**Background**

Hotels, clinics and office lobbies want a robot that greets visitors, answers them by voice and on a screen, and leads them to a room. We are a specialist maker of service robots and sell through dealers, who also install and repair them. We plan 800 a year.

**Goals**

- A 14-inch touch screen, its centre 1.1 to 1.4 m above the floor. It tilts from at least 5° down to 30° up, measured from upright, and stays put without power.
- Leads people at 1 m/s or more.
- Runs 12 hours at an average draw of 48 W.
- Sees people and furniture ahead, and low objects at its feet.
- A dealer reaches the fuses and battery plugs behind one cover, and changes battery or wheels without opening the upper body.

**Constraints**

- At most 620 mm long, 580 mm wide, 1,500 mm high and 65 kg. It must turn round in a passage 700 mm wide.
- Dry indoor use, 10 to 35 °C, on tile and short carpet, with ramps of 5° and sills of 8 mm.
- Emergency stop to ISO 13850; it halts within 0.8 m from full speed.
- It charges on our existing dock: two level contact bars, centred 100 and 124 mm above the floor, giving 29.4 V and up to 7 A.
- Works cost at most €5,000, tooling apart.
- Our trade is sheet metal, light machining and assembly. Tooling money is for what visitors see; the hidden structure must do without press or casting tools. A small crew assembles by hand at benches.

The designer's answer:

**What the lobby asks of the base**

I plan on 56 kg, or 549 N. A 5° ramp takes 549 × sin 5° = 48 N. The passage decides the wheel layout: the robot must turn about its own middle. With drive wheels at the back and casters in front, the axle would lie some 165 mm behind the middle, and the nose would sweep 2 × (279 + 165) = 888 mm. So two drive wheels stand on the centre line, 420 mm apart, with two casters ahead and two behind. The widest corner then sweeps about 590 mm.

The base also turns to face a visitor, so the head needs no pan axis.

**Wheels that keep their grip on a sill**

With six wheels on a stiff frame, front casters on an 8 mm sill would lift the drive wheels about 4 mm off the floor. Each drive wheel therefore slides 12 mm up and down on two 12 mm steel rods. Two springs press it down with 58 N each; with the unit's own weight a tyre bears about 153 N. The casters keep 549 − 306 = 243 N.

The tyre stands 50 mm outside the rods, and in plain bushes that lever would cost about 2 × 0.2 × 50 / 57 = 35% of the load in friction, so the aluminium wheel block runs on ball bushings 57 mm long. Their rods must be hardened, which the model doesn't call for yet. A 10 mm anti-roll bar of 42CrMo4 links the blocks: the wheels can rise together, but the body cannot roll freely on its springs.

I choose 6.5-inch hub motors, 5 N m rated. Only 77 mm lie between tyre and battery, suspension included, and a geared motor of that torque would be longer. A hub motor also brings wheel, bearings and encoder as one bought unit, which suits the cost aim.

- Ramp: 48 N × 0.0825 m / 2 = 2 N m a wheel, against 5 rated.
- Sill, front casters: they trail by 20 mm, so the front pair bears 243 × 205 / 370 = 135 N, and 135 N × tan 38° = 106 N. The driver's limit of 7 N m gives 170 N, and the tyres grip with 2 × 153 × 0.5 = 153 N.
- Sill, drive wheels: 153 N × 35 mm = 5.4 N m each, against 7. This needs a friction of 0.48, which is tight on tile.

**Stopping without pitching over**

The casters lift at 243 N × 0.165 m = 40 N m fore and aft. With the centre of mass estimated 300 mm up, braking at 5 N m a wheel gives 121 N × 0.3 m = 36 N m, so the driver is limited to that when it brakes. At 1.2 m/s² the robot stops from 1.2 m/s in 0.6 m. Down a 5° ramp that takes 67 + 48 = 115 N of the 121. The margin is thin for an estimate: a centre of mass 40 / 121 = 0.33 m up would lift the casters. With the drive wheels on an 8 mm sill, the springs leave the casters 243 − 4 × 3.9 × 8 = 118 N; they then lift at 19 N m, and a level stop takes 67 × 0.3 = 20. The height has to be worked out, and softer springs fitted.

The latching button cuts the neck's supply at once and has the driver brake. After 1.5 s a safety relay drops the contactor, and a 0.68 ohm resistor then loads the motors.

**Twelve hours, low down**

12 h at 48 W is 576 Wh. A pack of 25.2 V and 26 Ah holds 655 Wh, or 13.6 h; 20 Ah would give only 10.5 h. The pack is the heaviest single electrical item, so it lies lowest, on a tray that comes off below. Two copper strips on the back meet the dock's bars at 100 and 124 mm. Each is 14 mm high, which leaves 10 mm between them.

**A skeleton of plates and one column**

The covers could carry the head, but every seam would then add play at the screen, and the covers under it could not come off alone. Instead, three steel plates of 6, 4 and 5 mm are joined by posts and spacers, and a 40 × 80 mm aluminium profile rises from the top one. One shelf and three brackets of 2 mm sheet slip over it. Each rests on a cross pin, so its height needs no measuring.

Plates and brackets are cut by laser, bent and tapped: this needs no press tools, and keeps the skeleton cheap at 800 a year. The brackets keep to 2 mm sheet and simple folds. The anti-roll bar's ends, though, are drawn as pressed flat; how to shape them without a press tool has to be worked out.

**A screen that stays where it is put**

The hinge lies close behind the screen, at 1,170 mm. The head weighs about 2 kg, and at 10° down its centre lies at most 62 mm ahead of the hinge: 2 × 9.81 × 0.062 = 1.2 N m. A spur-geared motor would need a brake or constant current to hold that. A worm with a lead angle of 4.1° locks itself, as tan 4.1° = 0.07 lies well below a dry friction of about 0.2.

The motor gives 0.2 N m at 400 rpm. Through 40 teeth, at an efficiency of 0.25, that makes 2 N m and 60° a second. A steel worm on an acetal wheel runs dry.

People will force the screen by hand. The wheel's faces are therefore a clutch that slips at 2 × 0.2 × 950 N × 13 mm = 5 N m, before the teeth suffer: 5 N m / 30 mm = 167 N bends them with about 167 / (10 × 1.5 × 0.4) = 28 MPa, and acetal yields near 65. Hardened pins stop the head 2° past its working range. The pin turns in two 608 bearings in aluminium cheeks 10 mm thick, which dowels set on the shoulder plate.

**Eyes, ears and their openings**

A lidar hangs in a slot round the front of the base and sees over 200°. It sees only one level, so two depth cameras look up and outward for table tops, and a third looks down at the floor ahead. Six microphones sit under the head's roof, away from the chest speakers.

**Covers worth a tool**

Vacuum-formed covers need cheap tools, but they have no bosses or screw wells, and a small crew would have to glue those in by hand. So the visible covers are injection moulded, mostly in painted PC-ABS 2.5 to 3 mm thick, with draft of about 1° and heat-set inserts. Drum, rings and visor are screwed through slots 6 mm long, which take up shrinkage. Lamps and light guides are polycarbonate. The bumper is pressed EPDM.

**Cables that move**

Cables run up both sides of the column. Two cables, 4 and 3 mm thick, enter the head beside the hinge, with a loop in the neck's hood from which 100 mm can be drawn to plug them in. Each wheel's cable has slack for its travel.

**Building and repairing it**

The chassis is built first; wheel units and battery go in from below. Then follow the front of the base, the upper plate with its column, the rings and side covers, the brackets with the chest panel, the neck built at the bench, the other body covers and the head. The rear cover goes on last. Four screws free it, and its charging leads reach 200 mm to one plug; behind it are the two main fuses and the battery plugs. A wheel unit drops out after five screws, but the battery must come out first, because the anti-roll bar's screw is reached from its bay.

**Check against the brief**

- Screen: met. 14 inches, centre 1,215 to 1,246 mm up, 10° down to 35° up, held by the worm and its clutch, 1.2 N m against 5.
- Speed: met, 14.7 rad/s × 0.0825 m = 1.2 m/s against 1.
- Running time: 13.6 h at 48 W by calculation, with a full pack. To be tested, as the diodes between dock and pack may leave it short of full. 12 h need 576 / 655 = 88% of its charge; if less gets in, transistors must replace the diodes.
- Sight: lidar and cameras fitted; coverage to be tested.
- Service: met for the battery, its plugs and the two main fuses; missed for the charge port's fuse, which lies inside the pack. A fuse rated above 7 A but below that one, in the charging leads behind the rear cover, must blow first. The power board's own fuse lies under the skirt, but resets itself. A wheel comes out below, after the battery; reaching its cable's plug is to be tested.
- Size: met by the covers, about 560 × 525 mm, and about 1,360 mm high at the worst tilt, against 620 × 580 × 1,500; to be checked with the anti-tip feet named below.
- Mass: met at 56 kg against 65, to be confirmed by weighing once feet and brakes are added.
- Passage: about 590 mm of the 700 without those feet; to be checked with them.
- Ramp: met in torque; clearance under those feet to be checked. Sill: to be tested, for grip and the same clearance.
- Indoor climate and floors: to be tested. There are no seals against water.
- Stop: 0.6 m of the 0.8 by calculation; missed on a ramp, where it then creeps on; ISO 13850 to be tested.
- Dock: met at both bar heights; a full charge through the diodes is to be tested.
- Cost: not shown; parts and labour have to be priced against the €5,000 before release. Hub motors, the laser-cut skeleton and the worm without a brake serve it.

Weak spots, of which I accept only the last:

- A steady push of roughly 65 N at the screen tips the robot: on a stiff base it would take 549 × 0.165 / 1.24 = 73 N, but the springs let it lean first. It needs anti-tip feet all round, far enough out to stand the usual test push of a fifth of its weight, 110 N, at its top: at least 110 × 1.36 / 549 = 0.27 m from the middle, which is past its sides. Their reach has to be worked out with sills, ramps, the dock and the 580 mm of width allowed.
- There is no parking brake. With its motors shorted it still creeps on a ramp, so it must not be left on one. Both wheels need spring-applied brakes that hold more than the ramp's 2 N m each, released by power, or by hand on a dead robot. Their room and current have to be worked out, and how they and the resistor can act in one stop without lifting the casters.
- A hard start, above all backwards, can lift casters: where the tyres grip well, the driver's 7 N m allow 170 N × 0.3 m = 51 N m, and they lift at 40, or at 243 × 0.205 = 50 once they trail. Starts must keep to the 1.2 m/s² of a stop, which takes at most 115 × 0.3 = 35, up a ramp.
- The bumper guards against scuffs and senses nothing. It needs a contact strip that triggers the driver's quick stop, for whoever the cameras miss. From full speed the robot still runs on for 0.6 m, so the blow and the push have to be measured.
- The body needs 33 different injection mouldings, a heavy tooling bill for 800 a year.

The model that follows has none of these changes yet, and I won't release it without them.

design.py (build123d, millimetres) builds the pieces and their assembly, and ends with product, the parts list, where each made piece names the folder of its shop programs. Its other words: bodies: what moves as one, the first standing still; joins: how the copies of a body hold; joints: a tree, each at 0 in the pose drawn; stops: copies that meet at the end of a range; couples: gears, screws, belts and cables; rolls: how it runs on the floor; springs: their two ends; cables: drawn only; order: each copy with the way it comes from, and how far; show: about six seconds of the product at work; along: threaded on before the wire is fixed; yearly: how many are made in a year; spec: the ratings, loads, sizes and flows of such a product; drives: what moves each axis. Part 1 of 5:

FILE: design.py
"""Reception robot with a screen head: a two-wheel base, a moulded body on a column, and a tilting 14-inch screen.

It faces -y, its left side is +x, and the origin lies on the floor midway between the drive wheels.
"""

from functools import cache
from math import acos, atan, copysign, cos, degrees, hypot, pi, radians, sin, sqrt, tan
from typing import NamedTuple

from build123d import *


# ---------------------------------------------------------------- sizes: covers
WALL, SEAM, BOND = 3, 0.5, 0.15  # moulded wall, gap between covers, adhesive tape
DRAFT = 1.2
FAR = 450  # clear of every cover

BASE_HALF, BASE_LONG, BASE_FULL = 247, 268, 2.55  # plan of the base: half width, half length, fullness
DRUM_Z, SLOT_Z, RING_Z, RING_TOP = 39, 180, 219, 301
DRUM_DRAFT, RING_DRAFT = 1.3, 1.1
DRUM_END = [(-86, DRUM_Z), (-84, 64), (-12, SLOT_Z + 1), (121, SLOT_Z + 3), (123, 240)]  # y, z: behind it the side cover takes over
RING_SEAM = 124
RISER = [(0, -166, 200), (238, -92, 38), (238, 66, 150), (218, 170), (0, 170)]  # back wall of the lidar slot
RISER_MOUTH = [(0, -108), (180, -108, 12), (180, 200)]
BUMPER = [(34, -8), (37, -11), (78, -10), (84, -4.5)]  # z, how far inside the plan
BUMPER_END = [(-146, 20), (-146, 58, 6), (-176, 90)]  # y, z
PLINTH, PLINTH_Z, PLINTH_END = 2, (84.5, 90), [(-140, 0), (-142, 60), (-175, 95)]  # the drum swells out under the bumper: how far, its chamfer, and y, z of its end
SIDE_X, SIDE_PROUD, SIDE_BEVEL = 248, 12, 32
SIDE_COVER = [(-95, -10), (-95, 66, 20), (-20, 190, 20), (-2, 201, 12), (126, 202, 16), (140, -10)]  # y, z at SIDE_X
SIDE_LIGHT = [(-112, 72), (-78, 72, 4), (-50, 112, 6), (-53, 125, 6), (-27, 168, 3), (-48, 178)]
SIDE_LIGHT_DIP = [(-112, 76), (-80, 76, 2), (-54.5, 112.5, 3), (-56.5, 121, 2), (-90, 121)]  # the sunken field in its lower half
REAR_EDGE = [(153, DRUM_Z + 0.6), (141.4, 207.5, 12), (125.5, RING_Z - 2.5)]  # y, z: the rear cover begins behind the side cover's lip
FISHEYE_AT, FISHEYE_TILT = (0, -253, 154), 15
FISHEYE_WINDOW = [(0, -18), (36, -18, 9), (49, 19, 5), (0, 19)]
DEPTH_AT, DEPTH_TURN, DEPTH_TILT, DEPTH_WINDOW = (127, -219, 276), 31, 20, (88, 23)
FLOOR_CAM_AT, FLOOR_CAM_TILT, FLOOR_CAM_WINDOW = (0, -259, 245), -35, (84, 15)
VISOR = [(0, 281), (68, 281, 8), (88, 259, 14), (260, 259), (260, 340), (0, 340)]  # x, z
VISOR_END = [(-168, 250), (-138, 288), (-135, 340)]  # y, z
VISOR_FIELD, VISOR_RIBS = (112, 8.4, 288.2), (3, 0.6, 1.7)  # wide, high, z; the grooves, and how far crests and roots lie inside the plan
FLANGE_MOUTH = [(0, -222), (46, -222, 20), (190, -112, 30), (200, 0, 200), (186, 130, 60), (100, 222, 60), (0, 226)]
PAD_Y, PAD = 277, [(0, 80), (92, 80, 12), (92, 176, 12), (0, 176)]  # docking face
TAIL_LAMP = (188, 200, 52, 20)  # x, z, wide, high

# Rows of the body: height on the axis, rise toward the back, half width, front, rear, y of the widest line, fullness, flats over the depth cameras
BODY = [
    (290, 0, 242, -271, 265, 10, 2.60, 24),
    (302, 0, 234, -263, 256, 10, 2.60, 21),
    (322, 0, 219, -245, 238, 10, 2.55, 16),
    (356, 0, 197, -218, 207, 10, 2.50, 7),
    (392, 0, 179, -195, 182, 8, 2.47, 2),
    (464, 0, 153, -165, 148, 6, 2.45, 0),
    (536, 0, 134, -145, 125, 4, 2.42, 0),
    (608, 0, 121, -131, 108, 2, 2.42, 0),
    (680, 0, 114, -123, 99, 2, 2.42, 0),
    (750, 0, 114, -120, 100, 2, 2.38, 0),
    (850, 0.04, 125, -126, 109, 6, 2.28, 0),
    (950, 0.14, 139, -135, 120, 10, 2.20, 0),
    (1040, 0.24, 153, -143, 130, 12, 2.15, 0),
]
SHOULDER = [BODY[-1], (1065, 0.24, 135, -110, 126, 12, 2.25, 0), (1072, 0.25, 92, -88, 120, 14, 3.2, 0)]
DECK = [SHOULDER[-1], (1076, 0.23, 87, -40, 119, 40, 3.2, 0), (1077, 0.235, 81, 14, 118, 62, 3.2, 0), (1084, 0.2, 76, 41, 116, 72, 3.4, 0), (1109, 0, 71, 51, 114, 72, 3.6, 0)]
SKIRT_PROUD, SKIRT_SEAM, SKIRT_Z, WAIST_Z = 3.8, 10, 302, 660
SKIRT_TOP = [(-150, 703), (-48, 700, 7), (-35, 675, 9), (SKIRT_SEAM, 674)]  # y, z; the rear mirrors it
SEAM_SCREW_Y, SEAM_SCREW_Z = 2, (330, 480, 640)
SEAM_TAB, TAB_RIB, CLIP_T = (12, 1.2, 6), (1.5, 3), 0.5  # high, thick and past its screw; its two ribs; the clip nut's strip
APRON = [(0, 393), (74, 396, 38), (89, 540, 400), (97, 720), (0, 720)]  # x, z of the skirt's opening
APRON_BEVEL = [(0, 384), (84, 387, 46), (95, 540, 400), (99, 720), (0, 720)]
APRON_PAD = [(0, 409), (61, 411, 27), (76, 560), (0, 560)]
CHEST = [(56, 737), (75, 740, 17), (84, 850, 600), (88.5, 1000)]  # x, z of its edge
CHEST_SUNK, CHEST_BEVEL = 2.5, (10, 4.5, 1.8)  # the bevel round it: wide below and at the sides, and deep
WAIST_SEAM = [(105, WAIST_Z - 20), (100, 698), (60, 724)]
GRILLE = [(0, 944), (58, 945, 16), (77, 969, 10), (95, 970), (95, 1040), (0, 1040)]
BACK_HALF = 62
DECK_EDGE = [(88.5, -160), (88.5, -100), (96, -86, 12), (86, -57, 20), (86, 44, 20), (BACK_HALF + 4, 70), (BACK_HALF, 100), (BACK_HALF, 160)]  # x, y
LENS = [(0, -135, 150), (50, -125, 60), (82, -97, 8), (76, -78, 6), (44, -103, 50), (0, -110, 120)]
ARM_POCKET = [(-62, 716, 14), (-70, 800, 300), (-64, 975, 45), (12, 1033, 12), (62, 1035, 14), (68, 800, 200), (16, 716, 20)]  # y, z
POCKET_DEPTH, LINER = 7, 2.5
ARM = [(700, 136, -58, -14), (750, 150, -58, 0), (790, 158, -54, 11), (830, 162, -47, 20), (870, 163, -41, 27), (950, 163, -39, 33), (1045, 163, -39, 37)]  # z, outer x, front, rear
ARM_RIM = [(110, 700), (123, 750), (134, 830), (137, 900), (137, 1050)]  # x, z: inside it the liner's pedestal carries the arm
ARM_OUTLINE, ARM_CHAMFER, ARM_CROWN = [(-70, 722), (-39, 976, 30), (16, 1023, 6), (60, 1023), (60, 722)], 6, 4.5
CUFF = [(-90, 762), (-42, 735, 10), (50, 752), (50, 866), (-4, 873, 20), (-90, 850)]

# ---------------------------------------------------------------- sizes: neck and head
HINGE_Y, HINGE_Z = 28, 1170  # close behind the screen, whose chin so stays 25 clear of the deck at full tilt
NECK_Y, NECK_Z, NECK_TOP = 72, DECK[-1][0] + SEAM, 1142
NECK = [(1100, 75, 50, 115), (1120, 65, 52, 112), (1145, 59, 49, 111), (1170, 57, 46, 111)]  # z, half width, front, rear
HOOD_HALF, HOOD_NOSE, HOOD_CREST = 54, 36, 61  # the neck ends in a hood that is round about the hinge, and the head closes on it
HOOD_FLATS = (15, 90, 146, 268)  # the ways its flats look, from the back over the top
HEAD_MOUTH = (56.5, 1140, 1225)  # half width, bottom and top of the hood's opening in the head
HEAD_AT, HEAD_LEAN = (0, -4.5, 1240), 19
TILT_DOWN, TILT_UP = 10, 35  # from upright
HEAD_W, HEAD_H, HEAD_R, RIM = 332, 232, 22, 22
RIM_RISE = 4  # the top stays nearly level for the microphones
GLASS_T, GLASS_LIP, GLASS_ROOM, TAPE_T, LEDGE_T = 1.8, 1.8, 1, 1, 2.1
SCREEN = (310, 174)
HEAD_CAMERA, LIGHT_SENSOR = (-63, 102), (-42, 102)
HEAD_VENT, HEAD_SEAMS = (-14, 14, 4.8, 2.6), (-8, -25)  # in the right rim: its middle, slots, their pitch and width; the two lines across the left rim
TOUCH_TAIL = (26, 101)  # under the black border
HEAD_BACK = [(RIM - 5, 172, -122, 22), (RIM + 6, 158, -109, 24), (40, 136, -90, 30), (54, 102, -56, 34), (66, 56, 0, 30)]  # depth, half width, bottom, corner radius

# ---------------------------------------------------------------- sizes: where the covers are held
LOWER_Z, LOWER_T, MIDDLE_Z, MIDDLE_T, UPPER_Z, UPPER_T, SHOULDER_Z, SHOULDER_T = 38, 6, 220, 4, 293, 5, 1042, 4
LOWER_TOP, MIDDLE_TOP, UPPER_TOP, SHOULDER_TOP = LOWER_Z + LOWER_T, MIDDLE_Z + MIDDLE_T, UPPER_Z + UPPER_T, SHOULDER_Z + SHOULDER_T
BROW_TOP = 1015  # the shoulder plate's lower step
SHEET, HOLE_UP = 2, 14  # bent brackets, and how far their flanges' holes lie from the web
INSERT_BORE, INSERT_LONG = 4.88, 6  # mouth of the cored hole that a 5 mm heat-set insert melts into
PEG_BORE, PEG_LONG, PEG_HOLE = 4, 6, 8.2  # the front skirt's hollow pegs
CLINCH = {3: (4.2, 6.3, 1.5), 4: (5.4, 7.9, 2)}  # self-clinching nuts for the bent brackets: hole, body, height
BRACKET_Z, BRACKET_FRONT, BRACKET_REAR, BRACKET_SIDE, PANEL_X = (620, 850, 945), -98, 84, 83, 42
TORSO_SCREW_Y = (-56, 48)
SHELF_Z, SHELF_APRON, SHELF_SKIRT, SHELF_REAR = 440, (40, -146), (108, -116), (60, 118)
SKIRT_FOOT, SKIRT_HEEL, REAR_SCREW = (34, -208, 342), (60, 206), (40, 248)
DRUM_SCREWS = [(60, -128), (208, -62), (204, 92)]
RING_SCREWS, VISOR_SCREWS, REAR_RING_SCREWS = [(208, -70), (208, 60)], [(24, -231), (190, -146)], [(170, 176), (40, 236)]
SHRINK_SLOT = 6  # the screws of drum, rings and visor pass through slots so long, which take up the mouldings' shrinkage
RING_SIDE_Y, RING_SIDE_Z = 108, (229, 280)
COVER_SCREW_Y, COVER_SCREW_Z = (17, 41), 212.5
COVER_LUGS, LUG, LUG_ROOTS = [(240.5, -78), (224, 99)], (6.5, 8), (252, 249)  # the last: x to which each is cored out
BUMPER_SCREWS, LIMITER = [(-60, -246), (0, -246), (60, -246)], (6, 3.5, 11, 1)  # its sleeve and its flange, across and high
DECK_SCREWS, BROW_SCREW, BROW_CABLE = [(52, -22), (62, 20)], (60, -84), -76
ARM_SCREWS, CUFF_SCREWS, LINER_SCREWS = [(-2, 930), (-6, 885)], [(-14, 833), (-24, 775)], [(-10, 860), (-20, 803)]  # y, z
NECK_SCREW, CHEEK_SCREW, CREST_SCREW_Z = (52, 1119), (29, 95, 1120), 1214
STOP_AT, SWITCH_AT, RELEASE_AT = (0, 118, 982), (0, 111, 915), (0, 101, 810)  # the latched stop knob stands proud of the back, to be gripped and turned free
LED_PITCH, SIDE_LED, SIDE_LED_LEAN, TAIL_LED = 50, (248.8, -34, 118), 31.3, (182, 190, 187)
GUIDE_FLANGE, GUIDE_FLANGE_T = [(-112, 65), (-62, 65, 8), (-7, 152, 8), (-22, 175, 3), (-52, 175)], 2  # y, z: it laps behind the side cover
GUIDE_COLLAR = (8.6, 5.6)  # outside and bore: the light board's screws hold the guide by two of them
LEAD_CLIP, HARNESS_CLIP = (3.2, 6.5), (8, 9)  # P-clips: the bore, and how far it lies from the screw
P_CLIP_W, P_CLIP_T, CLIP_PILOT = 8, 1, 2.5  # the last: the cored hole for a clip's screw
SIDE_CLIPS, SIDE_CLIP_Z, REAR_CLIP = [(249, 14), (246, 58), (240, 98)], 106, (17, 254, 186)  # the ends of their bosses
COVER_SOCKET_Y, COVER_SOCKET, COVER_PLUG = 227, (30, 18, 16), (24, 12, 24)  # it hangs under the middle plate, just inside the rear cover
CONTACT_Z, CONTACT_PITCH, DOCK_CAMERA, DOCK_PITCH, SOCKET_AT = (100, 124), 80, (64, 158), 26, (0, 158)
FERRULE, LUG_T, WASHER_T = (5, 9, 1), 0.8, 0.5  # the contacts' sleeve and its flange, across and high; ring terminal; spring washer
CARRIER_D, CARRIER_SCREWS = 10.5, [(140, 104), (90, 104), (150, -104), (100, -104)]
CHIN_X, CHIN_D = (68, 135), 18
HEAD_ARM_X, HEAD_ARM_T, HEAD_ARM_ROOT = 57, 8, (-78, -34)  # the last: where their foot lies up the screen
HEAD_TABS, TAB_REACH = [(112, 62), (112, -34)], 13  # x and v of each bend, and from there to its hole
EYE_D, MICS, MIC_PORT, DUCT, GASKET_T = 40, (40, 12), 0.5, 1.6, 1  # the fisheye's depth behind the glass; round it the microphones' half axes
HEAD_CABLE = (43, 13, 1192)  # x, width and foot of the slot through which the head's cables leave the hood

# ---------------------------------------------------------------- sizes: frame and running gear
CLEAR, PITCH = {2: 2.4, 3: 3.4, 4: 4.5, 5: 5.5, 6: 6.6, 8: 9}, {2: 0.4, 3: 0.5, 4: 0.7, 5: 0.8, 6: 1, 8: 1.25}  # ISO 273, ISO 261
LEAD_IN = 0.5
WHEEL_BAY = [(234.5, -72, 1), (234.5, -84.5, 10), (184, -84.5, 4), (184, -63.5, 2), (138.5, -63.5, 3), (138.5, 63.5, 3), (184, 63.5, 2), (184, 84.5, 4)]  # a wheel unit drops out through it
NOSE = [(46, 114, 10), (46, 212, 10), (72, 244, 6), (72, 254, 4), (0, 260, 300)]  # the casters swivel beside it
LOWER_PLATE = [*((x, -y, r) for x, y, r in NOSE[::-1]), (228, -114, 6), (238, -86, 2), (247, -83, 3), (247, -72, 3), *WHEEL_BAY, (234, 84.5, 6), (226, 114, 6), *NOSE]
MIDDLE_PLATE, HATCH = (474, 518, 210), (250, 300, 24, 0, 46)
UPPER_PLATE = [(0, -240), (62, -240, 30), (205, -154, 30), (222, -110, 60), (224, 0, 300), (218, 110, 100), (178, 186, 100), (70, 244, 100), (0, 246, 300)]
CABLE_HOLE = (52, 10, 36)
POST, POST_D, POST_THREAD, SPACER_D, SPACER_BORE = (150, 92), 20, 26, 16, 12
SPIGOT_D, SPIGOTS = SPACER_BORE - 0.25, (4, 10)  # a post's ends pilot it in the bridge, and the middle plate and a spacer on it
BRIDGE_T, BRIDGE_Y, BRIDGE_HALF, BRIDGE_CORNER, BRIDGE_SCREW = 5, (76, 122, 218), 176, 40, (50, 90)  # y of its foot, riser and nose
CASTER, CASTER_H, CASTER_D, CASTER_TRAIL, CASTER_HOLES = (110, 185), 100, 75, 20, 23  # as far fore and aft as they can swivel inside the covers
BRIDGE_TOP, POST_LONG = CASTER_H + BRIDGE_T, MIDDLE_Z - LOWER_TOP - BRIDGE_T
TRACK, WHEEL_D, TYRE_W, RIM_D, AXLE_D, AXLE_FLATS, AXLE_END = 420, 165, 45, 128, 16, 14, 64
BLOCK_X, BLOCK_W, BLOCK_L, BLOCK_Z, VALLEY = 160, 40, 124, (-30, 30), 52
CLAMP_T, CLAMP_GAP, CLAMP_SCREW, BLOCK_THREAD, ROD_THREAD, COLUMN_THREAD = 8, 0.2, (10, 16), 14, 16, 26
ROD_Y, ROD_D, ROD_HEAD, BUFFER_T, TRAVEL, RUNNING = 45, 12, 16, 2.5, 12, 0.05
BUSH_D, BUSH_L, BUSH_LIP, ROD_PLAY = 21, 57, 13, 0.02  # LM12LUU ball bushings: the tyre stands 50 outside the rods, and plain bushes would bind
BUSH_SEAT = BUSH_D + 0.02  # a slip fit for retaining compound: a press fit would pinch the balls
AXLE_Z = WHEEL_D / 2
SPRING_SEAT = AXLE_Z + BLOCK_Z[1]
ROD_STEP = SPRING_SEAT + TRAVEL + BUFFER_T
MOUNT, MOUNT_T, MOUNT_SCREW, CROWN, CROWN_T, CROWN_GAP, PILOT_HOLE = (44, 160), 6, (13, 72), (28, 118), 4, 0.5, 10.5  # the plates under and over the rods
ROD_TOP = MIDDLE_Z - CROWN_GAP - CROWN_T
SPRING_WIRE, SPRING_D, SPRING_COILS, SPRING_FREE, SPRING_FITTED = 2.5, 23, 12, 118, ROD_TOP - SPRING_SEAT
BAR_D, BAR_X, BAR_Y, BAR_Z, BAR_BEND = 10, 133, -94, 69, 20  # the anti-roll bar: x of its arms, y of its back
BAR_FLAT, BAR_EYE = 30, 10.1  # each arm ends in a flat with an eye in its middle
BAR_PIN, BAR_PIN_THREAD, BAR_BUSH = (8, 10, 13, 5.5), 11, (10, 4.5, 15, 1)  # shoulder and head of the screw, sleeve and flange of its bush: across and long
BAR_SEAT, BAR_SEAT_X, BAR_SEAT_SCREW, BAR_SLOT = (20, 34), 100, 11.5, (13, BAR_D + 0.2)  # the bar slides 0.8 in the slot as its arms swing
BAR_SEAT_H = BAR_Z - LOWER_TOP - BRIDGE_T
BATTERY, GUARD_W, GUARD_GAP, GUARD_SCREW = (220, 150, 86), 120, 6, (124, 40)
BATTERY_ROOM, BATTERY_PAD, TRAY, TRAY_T, TRAY_SCREW = 1, (120, 30, 9), (270, 150), 4, (124, 66)
GUARD_TOP = LOWER_Z + BATTERY[2] + GUARD_GAP + SHEET
DRIVER_SCREW, RELAY, STOP_RELAY, EAR = (71, 24), (45, 160), (-120, 72), 22
RESISTOR_AT, RESISTOR_EARS = (112, 185), [(-10.7, -19.85), (10.7, 19.85)]  # the 50 W aluminium housing; the bridge is its heat sink
ANGLE_W, ANGLE_LEG, ANGLE_HOLES = 30, 23, 9
RING_BRACKET_HOLES = (26, 40)
DEPTH_CAMERA, DEPTH_SCREW, FISHEYE_CAMERA, FISHEYE_LENS, FISHEYE_SCREW = (90, 25, 25), 22.5, (26, 26, 10), (14, 12), 9
DEPTH_BACK, FLOOR_CAM_BACK, FISHEYE_BACK = 30.2, 31, 24.2  # from each window to its camera's back
DEPTH_FOOT, FISHEYE_FOOT, ACCESS = (22, 16), (15, 192), 9  # the rear bridge has the diodes on the fisheye bracket's holes
LIDAR_Y, LIDAR_SCREW, LIDAR_CABLE, GROMMET_D = -200, (20, 12), -184, 10
COLUMN, COLUMN_Y, SLOT = (40, 80), 10, [(4.1, 0), (4.1, 4.3), (10, 4.3), (10, 7), (4.8, 12.2)]  # slot 8 profile; across and into a slot
COLUMN_BACK, TAB_W, TAB_HOLES = COLUMN_Y + COLUMN[1] / 2, 34, (16, 40)
COLUMN_SCREWS = [(0, COLUMN_Y - COLUMN[0] / 2), (0, COLUMN_Y + COLUMN[0] / 2)]
SPRING_PIN, COLUMN_CORNER, CLOCK_LONG, REST_LONG = 5, (15, 35), 16, 50  # pins in two corners clock the column, and one across it sets each bracket's height
CLOCK_PINS = [(s * COLUMN_CORNER[0], COLUMN_Y + s * COLUMN_CORNER[1]) for s in (1, -1)]
REST_Z = [z - SPRING_PIN / 2 for z in (SHELF_Z, *BRACKET_Z)]
CABLE_WAY, BROW_HOLE = (55, 26, 64), 14  # x, wide, long
SMALL_BOARD, SMALL_BOARD_Y, SPEAKER_SCREW = (60, 40), -62, (62, -70)
POWER_BOARD, MOTION_BOARD, BOARD_AT, BOARD_T, BOARD_EDGE, BOARD_UP = (80, 100), (60, 80), (112, -20), 1.6, 5, 8
LED_BOARD, SIDE_BOARD, SIDE_BOARD_V, MIC_BOARD, BROW_LED = (60, 12), (110, 20), 6, (92, 32), (33, -102)  # a side board's middle lies so far ahead of its screws
POWER_PLUGS = {
    "battery": (-23, 42), "switch": (-5, 45), "relay": (15, 42),
    **{name: (33.5, y) for name, y in (("hub", -35), ("motion", -25.5), ("lights", -17), ("computer", -7), ("amplifier", 5), ("neck", 16.5), ("stop", 30))},
}
MOTION_PLUGS = {name: (-24, 12 * k - 24) for k, name in enumerate(("supply", "stop", "neck", "wheels", "computer"))}
NECK_PLUGS, MIC_PLUG = {"supply": (-25.5, 0), "motor": (-14, 15.5), "encoder": (8, 15.5), "bus": (25.5, 2)}, (34, 11.5)
COMPUTER_Y, COMPUTER_SCREW, HUB_Y, HUB_SCREW = 120, (82, 40), -100, 56
SHOULDER_HALF, SHOULDER_Y, SHOULDER_CABLE = 72, (-112, -44, 108), (46, 52, 24)  # y of its nose, step and tail

# ---------------------------------------------------------------- sizes: head tilt
MODULE, TEETH, WORM_D, WORM_L, LEAD, WHEEL_W, BACKLASH = 1.5, 40, 21, 26, 4.72, 10, 0.1  # an acetal wheel on a steel worm: it runs dry
HELIX = degrees(atan(LEAD / (pi * WORM_D)))  # 4.1 degrees: it locks itself
WORM_Y = HINGE_Y + (MODULE * TEETH + WORM_D) / 2
CHEEK_X, CHEEK_T, CHEEK_Y, CHEEK_NOSE, CHEEK_TOP, CHEEK_FEET = 24, 10, (57, CHEEK_SCREW[1]), 22, 1196, (64, 88)
PIN_D, PIN_SEAT, PIN_FLATS, PIN_TURN, COLLAR_D, COLLAR_END = 8, 10, 6, 40, 20, 1 - CHEEK_X  # the flats lean: the head goes on from above and ahead
CLUTCH_D, CLUTCH_RELIEF, PRESSER_T, KEY_FLATS = 30, (22, 0.5), 3, 8.2  # the wheel's own faces are the clutch: 2 x 0.2 x 950 N x 13 mm = 5 N m
DISCS, DISC_T, DISC_HIGH, NUT_T = 3, 1.1, 1.35, 5  # in series, squeezed 0.6 in all
WHEEL_BORE, WORM_CENTRE, WORM_FLAT = PIN_SEAT + 0.03, 2, (0.5, 7)  # the worm is ground between centres so deep; its flat for the coupling's screw, deep and long
BEARING_608, BEARING_688 = (8, 22, 7, 12.5), (8, 16, 5, 10.6)  # bore, outside, width, inner ring
SEAT_608, SEAT_688 = BEARING_608[1] - 0.02, BEARING_688[1] - 0.01  # N7
BEARER_W, BEARER_T, BEARER_GAP, BEARER_SCREW = 22, 8, 17, 6  # the worm's bearing blocks
BEARER_DOWEL, FOOT_DOWEL, TIGHT = (3, 16, 8), (4, 12, 9), 0.02  # d, length and blind depth: they set the gears' centres, and the yoke on its plate
MOTOR_Z, MOTOR_D, MOTOR_L, MOTOR_SHAFT, MOTOR_SCREW, MOTOR_FLAT = 1118, 25, 60, 4, 8.5, 0.5
COUPLING_D, COUPLING_L, COUPLING_Z, COUPLING_HUB, SET_SCREW_L = 18, 20, MOTOR_Z + 5, 7, 5  # each shaft goes one hub deep into it
WORM_FOOT, CRADLE_SCREW_Z = COUPLING_Z + COUPLING_L - COUPLING_HUB, MOTOR_Z - 10
STOP_D, STOP_R, STOP_X, STOP_PAST = 6, 17, -17.5, 2  # the stops bear 16 N m, a hand on the screen's edge
ENCODER_SCREW, ENCODER_TURN, HUB_COLLAR, HUB_SET_SCREW = 17, 45, 14, 13  # the last two: the encoder's collar, and how far its screw lies from the cheek
TILT_RANGE = (HEAD_LEAN - TILT_UP, HEAD_LEAN + TILT_DOWN)
ARM_ROOT_SCREWS, FORK = (-68, -44), (11, 9)  # the fork's reach behind and below the pin
LCD, LCD_FACE, LCD_PAD, ADAPTER_AT, ADAPTER_SCREW = (318, 188, 2.2), 2.2, 4.5, (26, 42), 34  # the panel lies 1 clear of the glass and of the arms' screws

# ---------------------------------------------------------------- helpers
X, Y, Z = Vector(1, 0, 0), Vector(0, 1, 0), Vector(0, 0, 1)
TOP, FRONT, SIDE = Plane.XY, Plane.XZ, Plane.YZ
REAR = Plane(origin=(0, 0, 0), x_dir=-X, z_dir=Y)


def facing(at, turn=0, tilt=0):
    """An upright plane that looks forward, turned to the left and tilted up."""
    turn, tilt = radians(turn), radians(tilt)
    return Plane(origin=at, x_dir=(cos(turn), sin(turn), 0), z_dir=(sin(turn) * cos(tilt), -cos(turn) * cos(tilt), sin(tilt)))


def both(half):
    """An outline from its +x half."""
    return [*half, *((-p[0], *p[1:]) for p in reversed(half) if p[0])]


def oblong(w, h, r, u=0, v=0):
    return [(u + a * w / 2, v + b * h / 2, r) for a, b in ((-1, -1), (1, -1), (1, 1), (-1, 1))]


def corners(points):
    """The corners of an outline with the ways to their neighbours, and their radii."""
    spots = [Vector(p[0], p[1]) for p in points]
    for k, p in enumerate(points):
        back, on = (spots[k - 1] - spots[k]).normalized(), (spots[(k + 1) % len(spots)] - spots[k]).normalized()
        if back.dot(on) > -0.999999:
            yield spots[k], back, on, p[2] if len(p) > 2 else 0


def grown(points, by, radii=True):
    """The outline moved outward."""
    hand = copysign(1, sum(a[0] * b[1] - a[1] * b[0] for a, b in zip(points, [*points[1:], points[0]])))
    out = []
    for at, back, on, r in corners(points):
        bulge = hand * on.cross(back).Z
        moved = at - (back + on) * (by / bulge)
        out.append((moved.X, moved.Y, r and max(r + radii * copysign(1, bulge) * by, 0.8)))
    return out


def rim(points):
    """A closed wire through (u, v) or (u, v, radius)."""
    turns, edges = [], []
    for at, back, on, r in corners(points):
        half = acos(back.dot(on)) / 2
        turns.append((at + back * (r / tan(half)), at + (back + on).normalized() * (r / sin(half) - r), at + on * (r / tan(half)), r))
    for (start, middle, end, r), following in zip(turns, [*turns[1:], turns[0]]):
        edges += [Edge.make_three_point_arc(start, middle, end)] if r else []
        edges += [Edge.make_line(end, following[0])] if (following[0] - end).length > 1e-6 else []
    return Wire(edges)


def prism(plane, points, low=-FAR, high=FAR):
    return Solid.extrude(Face(plane.offset(low) * rim(points)), plane.z_dir * (high - low))


def tapered(plane, points, low, high, angle=DRAFT):
    """A drafted prism: the outline holds on the plane, and shrinks along its normal."""
    return Solid.make_loft([plane.offset(h) * rim(grown(points, -h * tan(radians(angle)), False)) for h in (low, high)], True)


def funnel(floor, small, mouth, large, wall=0):
    """A pocket from its floor out to its mouth, or the body that holds it with that wall."""
    return Solid.make_loft([floor.offset(-wall) * rim(grown(small, wall * 0.6)), mouth * rim(grown(large, wall * 1.6))], True)


def rod(at, way, d, length, draft=0):
    """A cylinder from at along way, or a cone that widens by the draft."""
    plane = Plane(origin=at, z_dir=way)
    return Solid.make_cone(d / 2, d / 2 + length * tan(radians(draft)), length, plane) if draft else Solid.make_cylinder(d / 2, length, plane)


def common(body, *others):
    for other in others:
        body = Compound(body.intersect(other).solids())
    return body


def outside(body):
    return Solid.make_box(4 * FAR, 4 * FAR, 4 * FAR, Plane((-2 * FAR, -2 * FAR, -FAR / 2))).cut(body)


def girth(z, rise, half, front, rear, widest, full, flats, count=16):
    """A section round the body: a front and a rear curve, which lean in from the widest line by the draft."""
    edges = []
    for reach, way in ((front - widest, 1), (rear - widest, -1)):
        lean, points = tan(radians(DRAFT)) * abs(reach), []
        for k in range(count + 1):
            c, s = cos(pi * k / count), sin(pi * k / count) * (0 < k < count)
            r = (abs(c) ** full + s**full) ** (-1 / full)
            off = abs(90 - 180 * k / count)
            r *= 1 - (way > 0 and 9 < off < 63) * flats / 260 * sin(pi * ((off - 9) / 54 % 1) ** 0.75) ** 2
            y = widest + reach * r * s
            points.append(Vector(way * r * c * (half - lean * r * s), y, z + rise * y))
        ways = [Vector(-way * lean, end * reach, end * reach * rise) * (pi / count) for end in (1, -1)]
        edges.append(Edge.make_spline(points, ways, parameters=list(range(count + 1)), scale=False))
    return Wire(edges)


def row_at(rows, z):
    """The row at that height, on smooth curves through the given ones."""
    k = max(min(sum(r[0] <= z for r in rows) - 1, len(rows) - 2), 0)
    rate = lambda i: [(b - a) / (rows[i + 1][0] - rows[i][0]) for a, b in zip(rows[i], rows[i + 1])]
    slope = lambda i: [2 * p * q / (p + q) if p * q > 0 else 0 for p, q in zip(rate(max(i - 1, 0)), rate(min(i, len(rows) - 2)))]
    h = rows[k + 1][0] - rows[k][0]
    t = (z - rows[k][0]) / h
    return [(1 + 2 * t) * (1 - t) ** 2 * a + t * (1 - t) ** 2 * h * p + t * t * (3 - 2 * t) * b + t * t * (t - 1) * h * q for a, b, p, q in zip(rows[k], rows[k + 1], slope(k), slope(k + 1))]


def steps(low, high, count):
    return [low + (high - low) * k / (count - 1) for k in range(count)]


def body_row(z, inset):
    """The body's row, that far under its surface."""
    row, above = row_at(BODY, z), row_at(BODY, z + 1)
    half, front, rear = (inset * hypot(1, above[i] - row[i]) for i in (2, 3, 4))
    return (*row[:2], row[2] - half, row[3] + front, row[4] - rear, *row[5:])


def top_row(row, inset):
    return (row[0] - 0.75 * inset, row[1], row[2] - inset, row[3] + inset, row[4] - inset, *row[5:])


class Form(NamedTuple):
    """A moulding, in the terms of its tool: the skin that the cavity forms, and all that is taken from it."""

    skin: Solid
    hollow: list  # the room inside and all behind the rim, formed by the core
    bosses: list = []  # stand in the hollow
    windows: list = []  # openings, seats and screw wells, from the cavity's side
    slides: list = []  # (opening, way): across the pull
    drilled: list = []  # (where on the skin, way out): countersunk for M3 after moulding
    tabs: list = []  # (where on a tab, way out): drilled through for M3

    def core(self):
        room = self.hollow[0]
        for more in self.hollow[1:]:
            room = room.fuse(more)
        return room.cut(*self.bosses) if self.bosses else room

    def shell(self):
        return self.skin.cut(self.core())

    def openings(self):
        return [*self.windows, *(opening for opening, _ in self.slides), *(countersunk(*hole) for hole in self.drilled), *(rod(at + way, -way, CLEAR[3], 4) for at, way in self.tabs)]


def boss(at, way, length=60, bore=INSERT_BORE):
    """A cored boss: its end face lies at at, and it runs along way into the wall."""
    return rod(at, way, 1.15 * bore + 3, length, 0.6).cut(rod(at, way, bore, length, -0.55))


def countersunk(at, way, depth=5):
    """The hole for an M3 screw to ISO 10642 whose head lies flush at at."""
    return rod(at + way * 0.5, -way, 7.8, 2.2, -45).fuse(rod(at, -way, 3.4, depth))


def well(at, way, length=70):
    """For an M4 screw from outside: its floor lies on a bracket at at."""
    return rod(at, way, 13.4, length, 0.8)


def well_hole(at, way, length=70):
    return rod(Vector(at) - way, way, 4.5, 5).fuse(rod(Vector(at) + way * WALL, way, 9, length, 0.8))


def pair(x, y, z):
    return [Vector(x, y, z), Vector(-x, y, z)]


def twin(x, y):
    return [(x, y), (-x, y)]


def quad(x, y, u=0, v=0):
    return [(u + a * x, v + b * y) for a in (1, -1) for b in (1, -1)]


def outline(points, mode=Mode.ADD):
    """Draws it into the open sketch."""
    add(Face(rim(points)), mode=mode)


def holes(plane, spots, d, depth=10):
    """Drills the open part square to a plane."""
    with Locations(plane), Locations(*spots):
        Hole(d / 2, depth)


def shrink_slots(spots, low, high):
    """Slots for pairs of M4 screws: they point to the pattern's middle, and so keep a moulding centred."""
    middle = sum(y for _, y in spots) / len(spots)
    slot = oblong(SHRINK_SLOT, CLEAR[4], CLEAR[4] / 2)
    return [prism(Plane(origin=(x, y, 0), x_dir=(x, y - middle, 0)), slot, low, high) for spot in spots for x, y in twin(*spot)]


def blind(at, way, d, depth):
    """A drilled hole with the drill's point."""
    return rod(at, way, d, depth).fuse(Solid.make_cone(d / 2, 0, d / 2 / tan(radians(59)), Plane(origin=Vector(at) + way * depth, z_dir=way)))


def lead_in(at, way, d):
    """The chamfer at the mouth of a bore that runs along way."""
    return rod(at, way, d + 2 * LEAD_IN, 2 * LEAD_IN, -45)


def tapped(at, way, d, depth):
    """A blind thread, drilled three pitches deeper."""
    return rod(at, way, d, depth).fuse(blind(at, way, round(d - PITCH[d] + 0.01, 1), depth + 3 * PITCH[d]))


def flange(at, out, fold, width, leg, angle=90):
    """A flange of the bracket sheet. Its bend starts at at, on the face that it folds toward, and a tongue ties it to the web."""
    across = out.cross(fold)
    root, hinge = Plane(origin=Vector(at) - fold * (SHEET / 2), x_dir=across, z_dir=out), Axis(Vector(at) + fold * SHEET, across)
    section = oblong(width, SHEET, 0)
    return prism(root, section, -SHEET, 0).fuse(Solid.revolve(Face(root * rim(section)), angle, hinge), prism(root, section, 0, leg).rotate(hinge, angle)).clean()


def turned(profile):
    """Revolves (radius, z) about the open part's z axis."""
    revolve(Face(FRONT * rim(profile)), Axis.Z)


# ---------------------------------------------------------------- the outer bodies
def base_rim(z, inset):
    return girth(z, 0, BASE_HALF - inset, inset - BASE_LONG, BASE_LONG - inset, 0, BASE_FULL, 0)


def base_wall(*levels):
    """A ruled body through (z, inset)."""
    return Solid.make_loft([base_rim(z, inset) for z, inset in levels], True)


def drum_level(z, inset):
    return z, inset - (SLOT_Z - z) * tan(radians(DRUM_DRAFT))


@cache
def drum_wall(inset, top=RING_Z + 10):
    return base_wall(drum_level(15 - inset, inset), drum_level(top, inset))


@cache
def drum_body(inset):
    """The lower drum with its chamfer, and on it the back wall of the lidar slot."""
    top = SLOT_Z - inset
    drum = base_wall(drum_level(15 - inset, inset), drum_level(SLOT_Z - 3 - 0.4 * inset, inset), (top, 3 + 0.4 * inset))
    return drum.fuse(tapered(TOP.offset(SLOT_Z), grown(both(RISER), -inset), -10, MIDDLE_Z - SLOT_Z - inset))


def plinth(inset):
    """The band that carries the bumper."""
    (low, high), drop = PLINTH_Z, 0.2 * inset
    band = base_wall(drum_level(16, inset - PLINTH), drum_level(low - drop, inset - PLINTH), drum_level(high - drop, inset + 0.3))
    return common(band, prism(SIDE, grown([(-FAR, 0), *PLINTH_END, (-FAR, PLINTH_END[-1][1])], -inset)))


@cache
def ring_body(inset):
    shoulder = (RING_TOP - 8 - RING_Z) * tan(radians(RING_DRAFT))
    return base_wall((RING_Z - 10 - inset, inset - 1.2), (RING_TOP - 8 - 0.4 * inset, inset + shoulder - 1), (RING_TOP - inset, 8 + 0.4 * inset))


@cache
def skirt_body(inset):
    return Solid.make_loft([girth(*body_row(z, inset), count=28) for z in steps(BODY[0][0], 765, 16)])


@cache
def trunk(inset):
    rows = [body_row(z, inset) for z in steps(WAIST_Z - 30, BODY[-1][0], 9)]
    return Solid.make_loft([girth(*r) for r in (*rows[:-1], top_row(BODY[-1], inset))])


@cache
def flank(inset):
    """The trunk, run on past the shoulder: the arm's pocket follows it."""
    return Solid.make_loft([girth(*body_row(z, inset)) for z in steps(WAIST_Z + 20, BODY[-1][0] + 20, 8)])


def flank_x(y, z, inset):
    _, _, half, front, rear, widest, full, _ = body_row(z - row_at(BODY, z)[1] * y, inset)
    return half * (1 - ((y - widest) / ((front if y < widest else rear) - widest)) ** full) ** (1 / full)


def front_y(x, z):
    """Where the body's front lies."""
    y = BODY[-1][3]
    for _ in range(4):
        _, _, half, front, _, widest, full, _ = body_row(z - row_at(BODY, z)[1] * y, 0)
        y = widest + (front - widest) * (1 - (abs(x) / (half - (widest - y) * tan(radians(DRAFT)))) ** full) ** (1 / full)
    return y


@cache
def chest_bevel():
    """The wedge that bevels the body round the chest panel."""
    below, beside, deep = CHEST_BEVEL
    top = (CHEST[-1][0] + 0.2, 1026)
    edge = Wire(rim(both([(0, CHEST[0][1]), *CHEST[:-1], top])).edges().sort_by(Axis.Y)[:-1])
    sections = []
    for t in steps(0, 1, 51):
        at, way = edge @ t, edge % t
        lip = at + way.cross(Z) * (beside + (below - beside) * abs(way.X))
        low, high = (Vector(p.X, front_y(p.X, p.Y) + under, p.Y) for p, under in ((at, deep), (lip, 0)))
        low, high = low + (low - high) * 0.3, high + (high - low) * 0.3
        sections.append(Wire.make_polygon([low, high, high - 8 * Y, low - 12 * Y]))
    return Solid.make_loft(sections)


@cache
def shoulder(inset, facets=False):
    """Two facets on the torso, and one curve across the light cover."""
    return Solid.make_loft([girth(*top_row(r, inset)) for r in SHOULDER], facets)


@cache
def dome(inset):
    *rows, (z, *mouth) = DECK
    return Solid.make_loft([girth(*top_row(r, inset)) for r in (*rows, (z + 1.25 * inset, *mouth))])


@cache
def torso_body(inset, facets=True):
    """Trunk, shoulder and dome, sewn together along their creases."""
    bodies = trunk(inset), shoulder(inset, facets), dome(inset)
    caps = [b.faces().filter_by(GeomType.PLANE).sort_by(Axis.Z) for b in bodies]
    return Solid(Shell([caps[0][0], *(f for b in bodies for f in b.faces().filter_by(GeomType.BSPLINE)), caps[-1][-1]])).fix()


@cache
def arm_body(inset):
    """An arm's flowing outside, crowned between two chamfers; its widest line lies inside the torso."""
    sections, chamfer = [], ARM_CHAMFER - 0.6 * inset
    for z, outer, front, rear in (row_at(ARM, z) for z in steps(ARM[0][0], ARM[-1][0], 9)):
        y, half, root = (front + rear) / 2, (rear - front) / 2 - inset, 85
        outer -= inset * 1.03
        side = [(root, half + 2), (outer - ARM_CROWN - chamfer, half), (outer - ARM_CROWN, half - chamfer)]
        behind, ahead = ([Vector(x, y + s * v, z) for x, v in side] for s in (1, -1))
        crown, sides = Edge.make_three_point_arc(behind[-1], (outer, y, z), ahead[-1]), [*ahead[::-1], *behind]
        sections.append(Wire([crown, *(Edge.make_line(a, b) for a, b in zip(sides, sides[1:]))]))
    return Solid.make_loft(sections)


@cache
def neck_body(inset):
    rows = [row_at(NECK, z) for z in steps(NECK[0][0], NECK[-1][0], 5)]
    blade = Solid.make_loft([girth(z, 0, half - inset * 1.04, front + inset, rear - inset, NECK_Y, 4, 0) for z, half, front, rear in rows])
    roof = [(20, 1080), (20, NECK_TOP - 2), (NECK_Y, NECK_TOP), (124, NECK_TOP - 2), (124, 1080)]
    return common(blade, prism(SIDE, grown(roof, -inset))).fuse(hood(inset))


NECK_PARTING = [(NECK_Y, 1050), (NECK_Y, NECK_TOP + 3), (HINGE_Y, HINGE_Z - 11), (HINGE_Y, 1250)]  # y, z


def hood(inset):
    """Four flats, joined by the crest and the nose; its sides lean in from the parting."""
    flats = list(zip(map(radians, HOOD_FLATS), (HOOD_CREST, HOOD_CREST, HOOD_NOSE, HOOD_NOSE)))
    profile = [
        (HINGE_Y + (p * sin(b) - q * sin(a)) / sin(b - a), HINGE_Z + (q * cos(a) - p * cos(b)) / sin(b - a), p * (p == q))
        for (a, p), (b, q) in zip(flats, [*flats[1:], flats[0]])
    ]
    half, lean = HOOD_HALF - inset, 100 * tan(radians(DRAFT))
    plans = [TOP.offset(z) * Wire.make_polygon([(s * x, y + s * v) for s in (1, -1) for x, v in ((half - lean, -100), (half, 0), (half - lean, 100))]) for y, z in NECK_PARTING]
    return common(prism(SIDE, grown(profile, -inset), -100, 100), Solid.make_loft(plans, True))


HEAD = facing(HEAD_AT, tilt=HEAD_LEAN)  # on the glass: x across, y up the screen, z toward the visitor


@cache
def head_back_body(inset):
    sections = []
    for depth, half, bottom, r in HEAD_BACK:
        top = HEAD_H / 2 + RIM_RISE * depth / RIM - inset * (1 + 0.9 * RIM_RISE / RIM)
        half, bottom = half - 0.6 * inset, bottom + 0.6 * inset
        sections.append(HEAD.offset(0.9 * inset - depth) * rim(oblong(2 * half, top - bottom, r - 0.8 * inset, 0, (top + bottom) / 2)))
    return Solid.make_loft(sections)


# ---------------------------------------------------------------- base covers
FISHEYE = facing(FISHEYE_AT, tilt=FISHEYE_TILT)
DEPTH = [facing((s * DEPTH_AT[0], *DEPTH_AT[1:]), s * DEPTH_TURN, DEPTH_TILT) for s in (1, -1)]
FLOOR_CAM = facing(FLOOR_CAM_AT, tilt=FLOOR_CAM_TILT)
DEPTH_PANE = oblong(*DEPTH_WINDOW, 11)
PANE, BEAD = 1.5, (2, 1.1, 0.6)  # sensor windows; the frame round them: its crest, its height and its flanks
RISER_SIDE = RISER[1][0] - (COVER_SCREW_Z - SLOT_Z) * tan(radians(DRAFT))


def ramped(points, by, run):
    """The outline moved outward, and its lower sides down by run as well; its upper sides up, if run is negative."""
    out = []
    for at, back, on, r in corners(points):
        drop = lambda way: by + max(run * way.X, 0)
        moved = at - (on * drop(-back) + back * drop(on)) / on.cross(back).Z
        out.append((moved.X, moved.Y, r + by))
    return out


def bead(plane, window):
    """The raised frame round a pane. The flanks that look down are ramped, so that they draw upward."""
    (wide, high, flank), floor = BEAD, plane.offset(-PANE - BOND)
    run = 1.1 * plane.y_dir.Z / plane.z_dir.Z
    wall = lambda *levels: Solid.make_loft([floor.offset(h) * rim(edge) for h, edge in levels], True)
    crest = ramped(window, flank + wide, -run * high)
    frame = wall((-0.2, ramped(crest, flank, run * (high + 0.2))), (high, crest))
    return frame.cut(wall((-0.3, ramped(window, BOND, 0)), (high + 0.3, ramped(window, flank, -run * (high + 0.6)))))


def fisheye_pocket(wall):
    floor = [(0, -26), (40, -26, 13), (65, 40, 3), (0, 40)]
    mouth = [(0, -28), (48, -28, 17), (88, 44, 3), (0, 44)]
    return funnel(FISHEYE.offset(-PANE - BOND), both(floor), FISHEYE.offset(30), both(mouth), wall)


@cache
def drum_form():
    spots = [p for x, y in DRUM_SCREWS for p in pair(x, y, MIDDLE_Z)]
    under = prism(SIDE, [(-FAR, -20), (-FAR, DRUM_Z), *DRUM_END, (FAR, 240), (FAR, -20)])
    return Form(
        drum_body(0).cut(fisheye_pocket(0)).fuse(plinth(0), bead(FISHEYE, both(FISHEYE_WINDOW))),
        [drum_body(WALL).cut(fisheye_pocket(WALL)), plinth(WALL), under],
        [*(rod(p - 8 * Z, Z, 9.4, 7, 1) for p in spots), *(tapered(TOP.offset(COVER_SCREW_Z - 3), oblong(7, 6, 1, x, y), 0, 9, -1) for y in COVER_SCREW_Y for x, _ in twin(RISER_SIDE - 4.5, y))],
        [prism(TOP, both(RISER_MOUTH), MIDDLE_Z - 5, MIDDLE_Z + 5), *(rod(p + Z, -Z, INSERT_BORE + 0.02, 10, -0.55) for p in spots)],
        [(rod(Vector(FISHEYE_AT) + 12 * Y + 1.5 * -Z, -Y, 19, 80, 1), -Y), *((rod((s * (RISER_SIDE - 9), y, COVER_SCREW_Z), s * X, 2.2, 80, 0.6), s * X) for s in (1, -1) for y in COVER_SCREW_Y)],
    )


def make_drum():
    """Front of the lower drum, with the floor and the back wall of the lidar slot."""
    with BuildPart() as drum:
        add(drum_form().shell())
        add(drum_form().openings(), mode=Mode.SUBTRACT)
    return drum.part


@cache
def bumper_form():
    band = common(base_wall(*BUMPER), prism(SIDE, [(-FAR, 20), *BUMPER_END, (-FAR, 90)]))
    tongue = prism(TOP, both([(0, -236), (70, -236, 6), (96, -280), (0, -280)]), BUMPER[0][0] - 1, LOWER_Z)
    behind = prism(SIDE, [(FAR, 0), (BUMPER_END[0][0], 0), *BUMPER_END[1:], (-176, 120), (FAR, 120)])
    return Form(base_wall(*BUMPER), [drum_wall(-PLINTH - BOND), behind], [tongue], slides=[(rod((x, y, LOWER_Z + 2), -Z, LIMITER[0], 60, 0.6), -Z) for x, y in BUMPER_SCREWS])


def make_bumper():
    with BuildPart() as bumper:
        add(bumper_form().shell())
        add(bumper_form().openings(), mode=Mode.SUBTRACT)
    return bumper.part


def side_bevel(inset):
    return tapered(SIDE.offset(SIDE_X), grown(SIDE_COVER, -inset / cos(radians(SIDE_BEVEL))), -34, 20, SIDE_BEVEL)


def side_room(inset):
    """The room that lies so far under the side cover's outside."""
    return common(drum_wall(inset - SIDE_PROUD), side_bevel(inset))

@cache
def side_bodies():
    """The bevelled side cover outside, and what lies behind it."""
    under = prism(FRONT, [(150, -90), (150, DRUM_Z + 1.6), (300, DRUM_Z - 1), (300, -90)])
    behind = common(drum_wall(-0.25), prism(TOP, oblong(600, 200, 0, 0, RING_SEAM + 98), SLOT_Z - 20, RING_Z))
    return common(drum_wall(-SIDE_PROUD, RING_Z - 1), side_bevel(0)), [side_room(WALL), drum_body(-0.2), behind, under]


SIDE_LED_WAY = Z.rotate(Axis.X, -SIDE_LED_LEAN)
SIDE_LED_SCREWS = [Vector(SIDE_LED) + SIDE_LED_WAY * (s * LED_PITCH / 2) for s in (1, -1)]
SIDE_CLIP_SCREWS = [Vector(x, y, SIDE_CLIP_Z) for x, y in SIDE_CLIPS]


@cache
def side_cover_form():
    skin, hollow = side_bodies()
    tab = tapered(SIDE.offset(RISER_SIDE), oblong(42, 19, 3, sum(COVER_SCREW_Y) / 2, COVER_SCREW_Z - 4), -4, 2.7, 3)
    lugs = [tapered(SIDE.offset(x + 6), oblong(*LUG, 1, y, LOWER_TOP + LUG[1] / 2), -10, 35, -0.6) for x, y in COVER_LUGS]
    cores = [tapered(TOP.offset(LOWER_TOP + 6), oblong(root - x - 3, 3, 1, (root + x + 3) / 2, y), -70, 0, 0.7) for (x, y), root in zip(COVER_LUGS, LUG_ROOTS)]
    return Form(
        skin.fuse(tab),
        hollow,
        [*(boss(p, X, 14, 1.75) for p in SIDE_LED_SCREWS), *(boss(p, X, 14, CLIP_PILOT) for p in SIDE_CLIP_SCREWS), *lugs],
        [prism(SIDE, grown(SIDE_LIGHT, BOND), 200, 300), *(rod((RISER_SIDE - 2, y, COVER_SCREW_Z), X, 3.2, 6) for y in COVER_SCREW_Y)],
        [*((rod((x, y, LOWER_TOP + LUG[1] + 1), -Z, 2.2, 70, 0.6), -Z) for x, y in COVER_LUGS), *((core, -Z) for core in cores)],
    )


@cache
def make_left_side_cover():
    with BuildPart() as cover:
        add(side_cover_form().shell())
        add(side_cover_form().openings(), mode=Mode.SUBTRACT)
    return cover.part


def make_right_side_cover():
    return mirror(make_left_side_cover(), SIDE)


@cache
def light_guide_form():
    """It goes in from inside: its flange is taped behind the side cover, and its collars lie under the light board. Both are."""
    skin, (_, drum, *_) = side_bodies()
    lap = common(side_room(WALL + BOND), tapered(SIDE.offset(250), GUIDE_FLANGE, -28, 22, 0.7))
    face = common(skin, tapered(SIDE.offset(242), SIDE_LIGHT, -20, 30, 0.7))
    dip = prism(SIDE, SIDE_LIGHT_DIP, 200, 300).cut(side_room(1))
    collar, bore = GUIDE_COLLAR
    return Form(
        face.fuse(lap),
        [side_room(WALL + BOND + GUIDE_FLANGE_T), common(side_room(WALL - 0.5), tapered(SIDE.offset(242), grown(SIDE_LIGHT, -2), -20, 30, 0.7)), drum],
        [rod(p, X, collar, 12, 0.7) for p in SIDE_LED_SCREWS],
        [dip, *(rod(p - X, X, bore, 14, 0.7) for p in SIDE_LED_SCREWS)],
    )


@cache
def make_left_light_guide():
    with BuildPart() as guide:
        add(light_guide_form().shell())
        add(light_guide_form().openings(), mode=Mode.SUBTRACT)
    return guide.part


def make_right_light_guide():
    return mirror(make_left_light_guide(), SIDE)


REAR_WELLS = [p for z in (LOWER_TOP + HOLE_UP, MIDDLE_Z - HOLE_UP) for p in pair(*REAR_SCREW, z)]
TAIL_LED_SCREWS = [p + Z * (s * LED_PITCH / 2) for p in pair(*TAIL_LED) for s in (1, -1)]


@cache
def rear_cover_form():
    """Its docking face."""
    pad = lambda inset: tapered(REAR.offset(PAD_Y - inset), grown(both(PAD), -inset * 0.8), -24, 0, 25)
    ahead = prism(SIDE, [(-FAR, -20), (FAR, -20), (FAR, DRUM_Z - 3), *REAR_EDGE, (FAR, RING_Z + 1), (FAR, 260), (-FAR, 260)])
    face = lambda x, z, d: rod((x, PAD_Y - 5, z), Y, d, 8)
    x, z, w, h = TAIL_LAMP
    return Form(
        drum_wall(0).fuse(pad(0)),
        [drum_wall(WALL).fuse(pad(WALL)), ahead],
        [*(well(p, Y, 30) for p in REAR_WELLS), *(boss(p, Y, 22, 1.75) for p in TAIL_LED_SCREWS), boss(REAR_CLIP, Y, 22, CLIP_PILOT)],
        [
            *(well_hole(p, Y, 30) for p in REAR_WELLS),
            *(tapered(REAR.offset(200), oblong(22, h - 8, 4, s * (x - 6), z), -30, 40, -1) for s in (1, -1)),
            *(face(s * CONTACT_PITCH / 2, z, FERRULE[0] + 0.2) for s in (1, -1) for z in CONTACT_Z),
            *(face(s * DOCK_CAMERA[0] + dx, DOCK_CAMERA[1], d) for s in (1, -1) for dx, d in ((0, 12.5), (-DOCK_PITCH / 2, 3.4), (DOCK_PITCH / 2, 3.4))),
            face(*SOCKET_AT, 16.2),
        ],
    )


def make_rear_cover():
    with BuildPart() as cover:
        add(rear_cover_form().shell())
        add(rear_cover_form().openings(), mode=Mode.SUBTRACT)
    return cover.part


@cache
def tail_lamp_form():
    x, z, w, h = TAIL_LAMP
    return Form(common(drum_wall(-3), tapered(REAR.offset(195), oblong(w, h, 7, -x, z), -65, 65, 0.7)), [drum_wall(-BOND)])


@cache
def make_left_tail_lamp():
    with BuildPart() as lamp:
        add(tail_lamp_form().shell())
    return lamp.part


def make_right_tail_lamp():
    return mirror(make_left_tail_lamp(), SIDE)


def visor_zone(more):
    return common(prism(FRONT, grown(both(VISOR), more)), prism(SIDE, grown([(-FAR, 250), *VISOR_END, (-FAR, VISOR_END[-1][1])], more)))


def floor_cam_pocket(wall):
    mouth = [(0, -19), (47, -19, 8), (56, 8.5, 4), (0, 8.5)]
    w, h = FLOOR_CAM_WINDOW
    floor = [(0, -h / 2 - 0.5), (w / 2 - 1, -h / 2 - 0.5, 5), (w / 2 + 2, h / 2 + 0.5, 4), (0, h / 2 + 0.5)]
    return funnel(FLOOR_CAM.offset(-PANE - BOND), both(floor), facing((0, -271, FLOOR_CAM_AT[2])), both(mouth), wall)


def ring_side_screw(side, z):
    """Where a screw meets the outside of the ring, and the way out."""
    inset = (RING_SIDE_Z[1] - RING_Z) * tan(radians(RING_DRAFT)) - 1
    a, b = BASE_HALF - inset, BASE_LONG - inset
    x = lambda y: (a - tan(radians(DRAFT)) * y) * (1 - (y / b) ** BASE_FULL) ** (1 / BASE_FULL)
    way = Vector(side, x(RING_SIDE_Y - 0.5) - x(RING_SIDE_Y + 0.5), 0).normalized()
    lean = tan(radians(RING_DRAFT))
    return Vector(side * x(RING_SIDE_Y), RING_SIDE_Y, z) + way * ((RING_SIDE_Z[1] - z) * lean), (way + Z * lean).normalized()


RING_SIDE_SCREWS = [ring_side_screw(s, z) for s in (1, -1) for z in RING_SIDE_Z]


def flange_holes(spots):
    return [prism(TOP, both(FLANGE_MOUTH), UPPER_TOP - 2, RING_TOP + 2), *shrink_slots(spots, UPPER_TOP - 2, UPPER_TOP + 6)]


@cache
def ring_form():
    under = prism(SIDE, [(-FAR, 150), (-FAR, RING_Z), (RING_SEAM - 1, RING_Z), (RING_SEAM, RING_TOP + 1), (RING_SEAM, RING_TOP + 20), (FAR, RING_TOP + 20), (FAR, 150)])
    return Form(
        ring_body(0),
        [ring_body(WALL), under],
        windows=[visor_zone(0.2), *flange_holes(RING_SCREWS)],
        slides=[(floor_cam_pocket(2.15).fuse(prism(FRONT, oblong(130, 40, 0, 0, FLOOR_CAM_AT[2] - 5), 270, 330)), -Y)],
        drilled=RING_SIDE_SCREWS,
    )


def make_sensor_ring():
    with BuildPart() as ring:
        add(ring_form().shell())
        add(ring_form().openings(), mode=Mode.SUBTRACT)
    return ring.part


@cache
def rear_ring_form():
    under = prism(SIDE, [(FAR, 150), (FAR, RING_Z), (RING_SEAM + 1.3, RING_Z), (RING_SEAM + 0.3, RING_TOP + 1), (RING_SEAM + 0.3, RING_TOP + 20), (-FAR, RING_TOP + 20), (-FAR, 150)])
    return Form(ring_body(0), [ring_body(WALL), under], windows=flange_holes(REAR_RING_SCREWS))


def make_rear_ring():
    with BuildPart() as ring:
        add(rear_ring_form().shell())
        add(rear_ring_form().openings(), mode=Mode.SUBTRACT)
    return ring.part


def depth_pocket(plane, wall):
    w, h = DEPTH_WINDOW
    floor = [(0, -h / 2 - 3.5), (w / 2 + 4, -h / 2 - 3.5, 14), (w / 2 + 8, 36, 2), (0, 36)]
    mouth = [(0, -h / 2 - 16), (w / 2 + 21, -h / 2 - 16, 21), (w / 2 + 58, 40, 2), (0, 40)]
    return funnel(plane.offset(-PANE - BOND), both(floor), plane.offset(34), both(mouth), wall)


def visor_ribs():
    """The fine ribs in a sunken field between the two pockets."""
    (wide, high, z), (grooves, crest, root) = VISOR_FIELD, VISOR_RIBS
    levels = [(v, (crest, root)[k % 2]) for k, v in enumerate(steps(z - high / 2, z + high / 2, 2 * grooves + 1))]
    ribs = base_wall((z - high, crest), *levels, (z + high, crest))
    return tapered(FRONT.offset(BASE_LONG), oblong(wide, high + 0.8, 1, 0, z), -8, 60, -1).cut(ribs)


@cache
def visor_form():
    w, h = DEPTH_WINDOW
    sight = oblong(w - 12, h - 9, 6.5, 2, 1)
    return Form(
        ring_body(0).cut(*(depth_pocket(p, 0) for p in DEPTH)).fuse(*(bead(p, DEPTH_PANE) for p in DEPTH)),
        [ring_body(WALL).cut(*(depth_pocket(p, WALL) for p in DEPTH)), outside(visor_zone(-0.2))],
        windows=flange_holes(VISOR_SCREWS),
        slides=[(visor_ribs(), -Y), *((Solid.make_loft([p.offset(-PANE - WALL - 1) * rim(sight), Pos(0, -150, 0) * (p * rim(grown(sight, 5)))], True), -Y) for p in DEPTH)],
    )


def make_visor():
    """The dark band with the pockets of the two depth cameras."""
    with BuildPart() as visor:
        add(visor_form().shell())
        add(visor_form().openings(), mode=Mode.SUBTRACT)
    return visor.part


@cache
def bezel_form():
    w, h = FLOOR_CAM_WINDOW
    sight = tapered(facing(FLOOR_CAM_AT), oblong(w - 10, 7, 3, 0, 1.5), -12, 5, -1)
    return Form(common(ring_body(0), floor_cam_pocket(2.6)).cut(floor_cam_pocket(0)), [ring_body(-1).cut(floor_cam_pocket(2))], windows=[sight])


def make_camera_bezel():
    """The recess through which the third depth camera looks at the floor."""
    with BuildPart() as bezel:
        add(bezel_form().shell())
        add(bezel_form().openings(), mode=Mode.SUBTRACT)
    return bezel.part
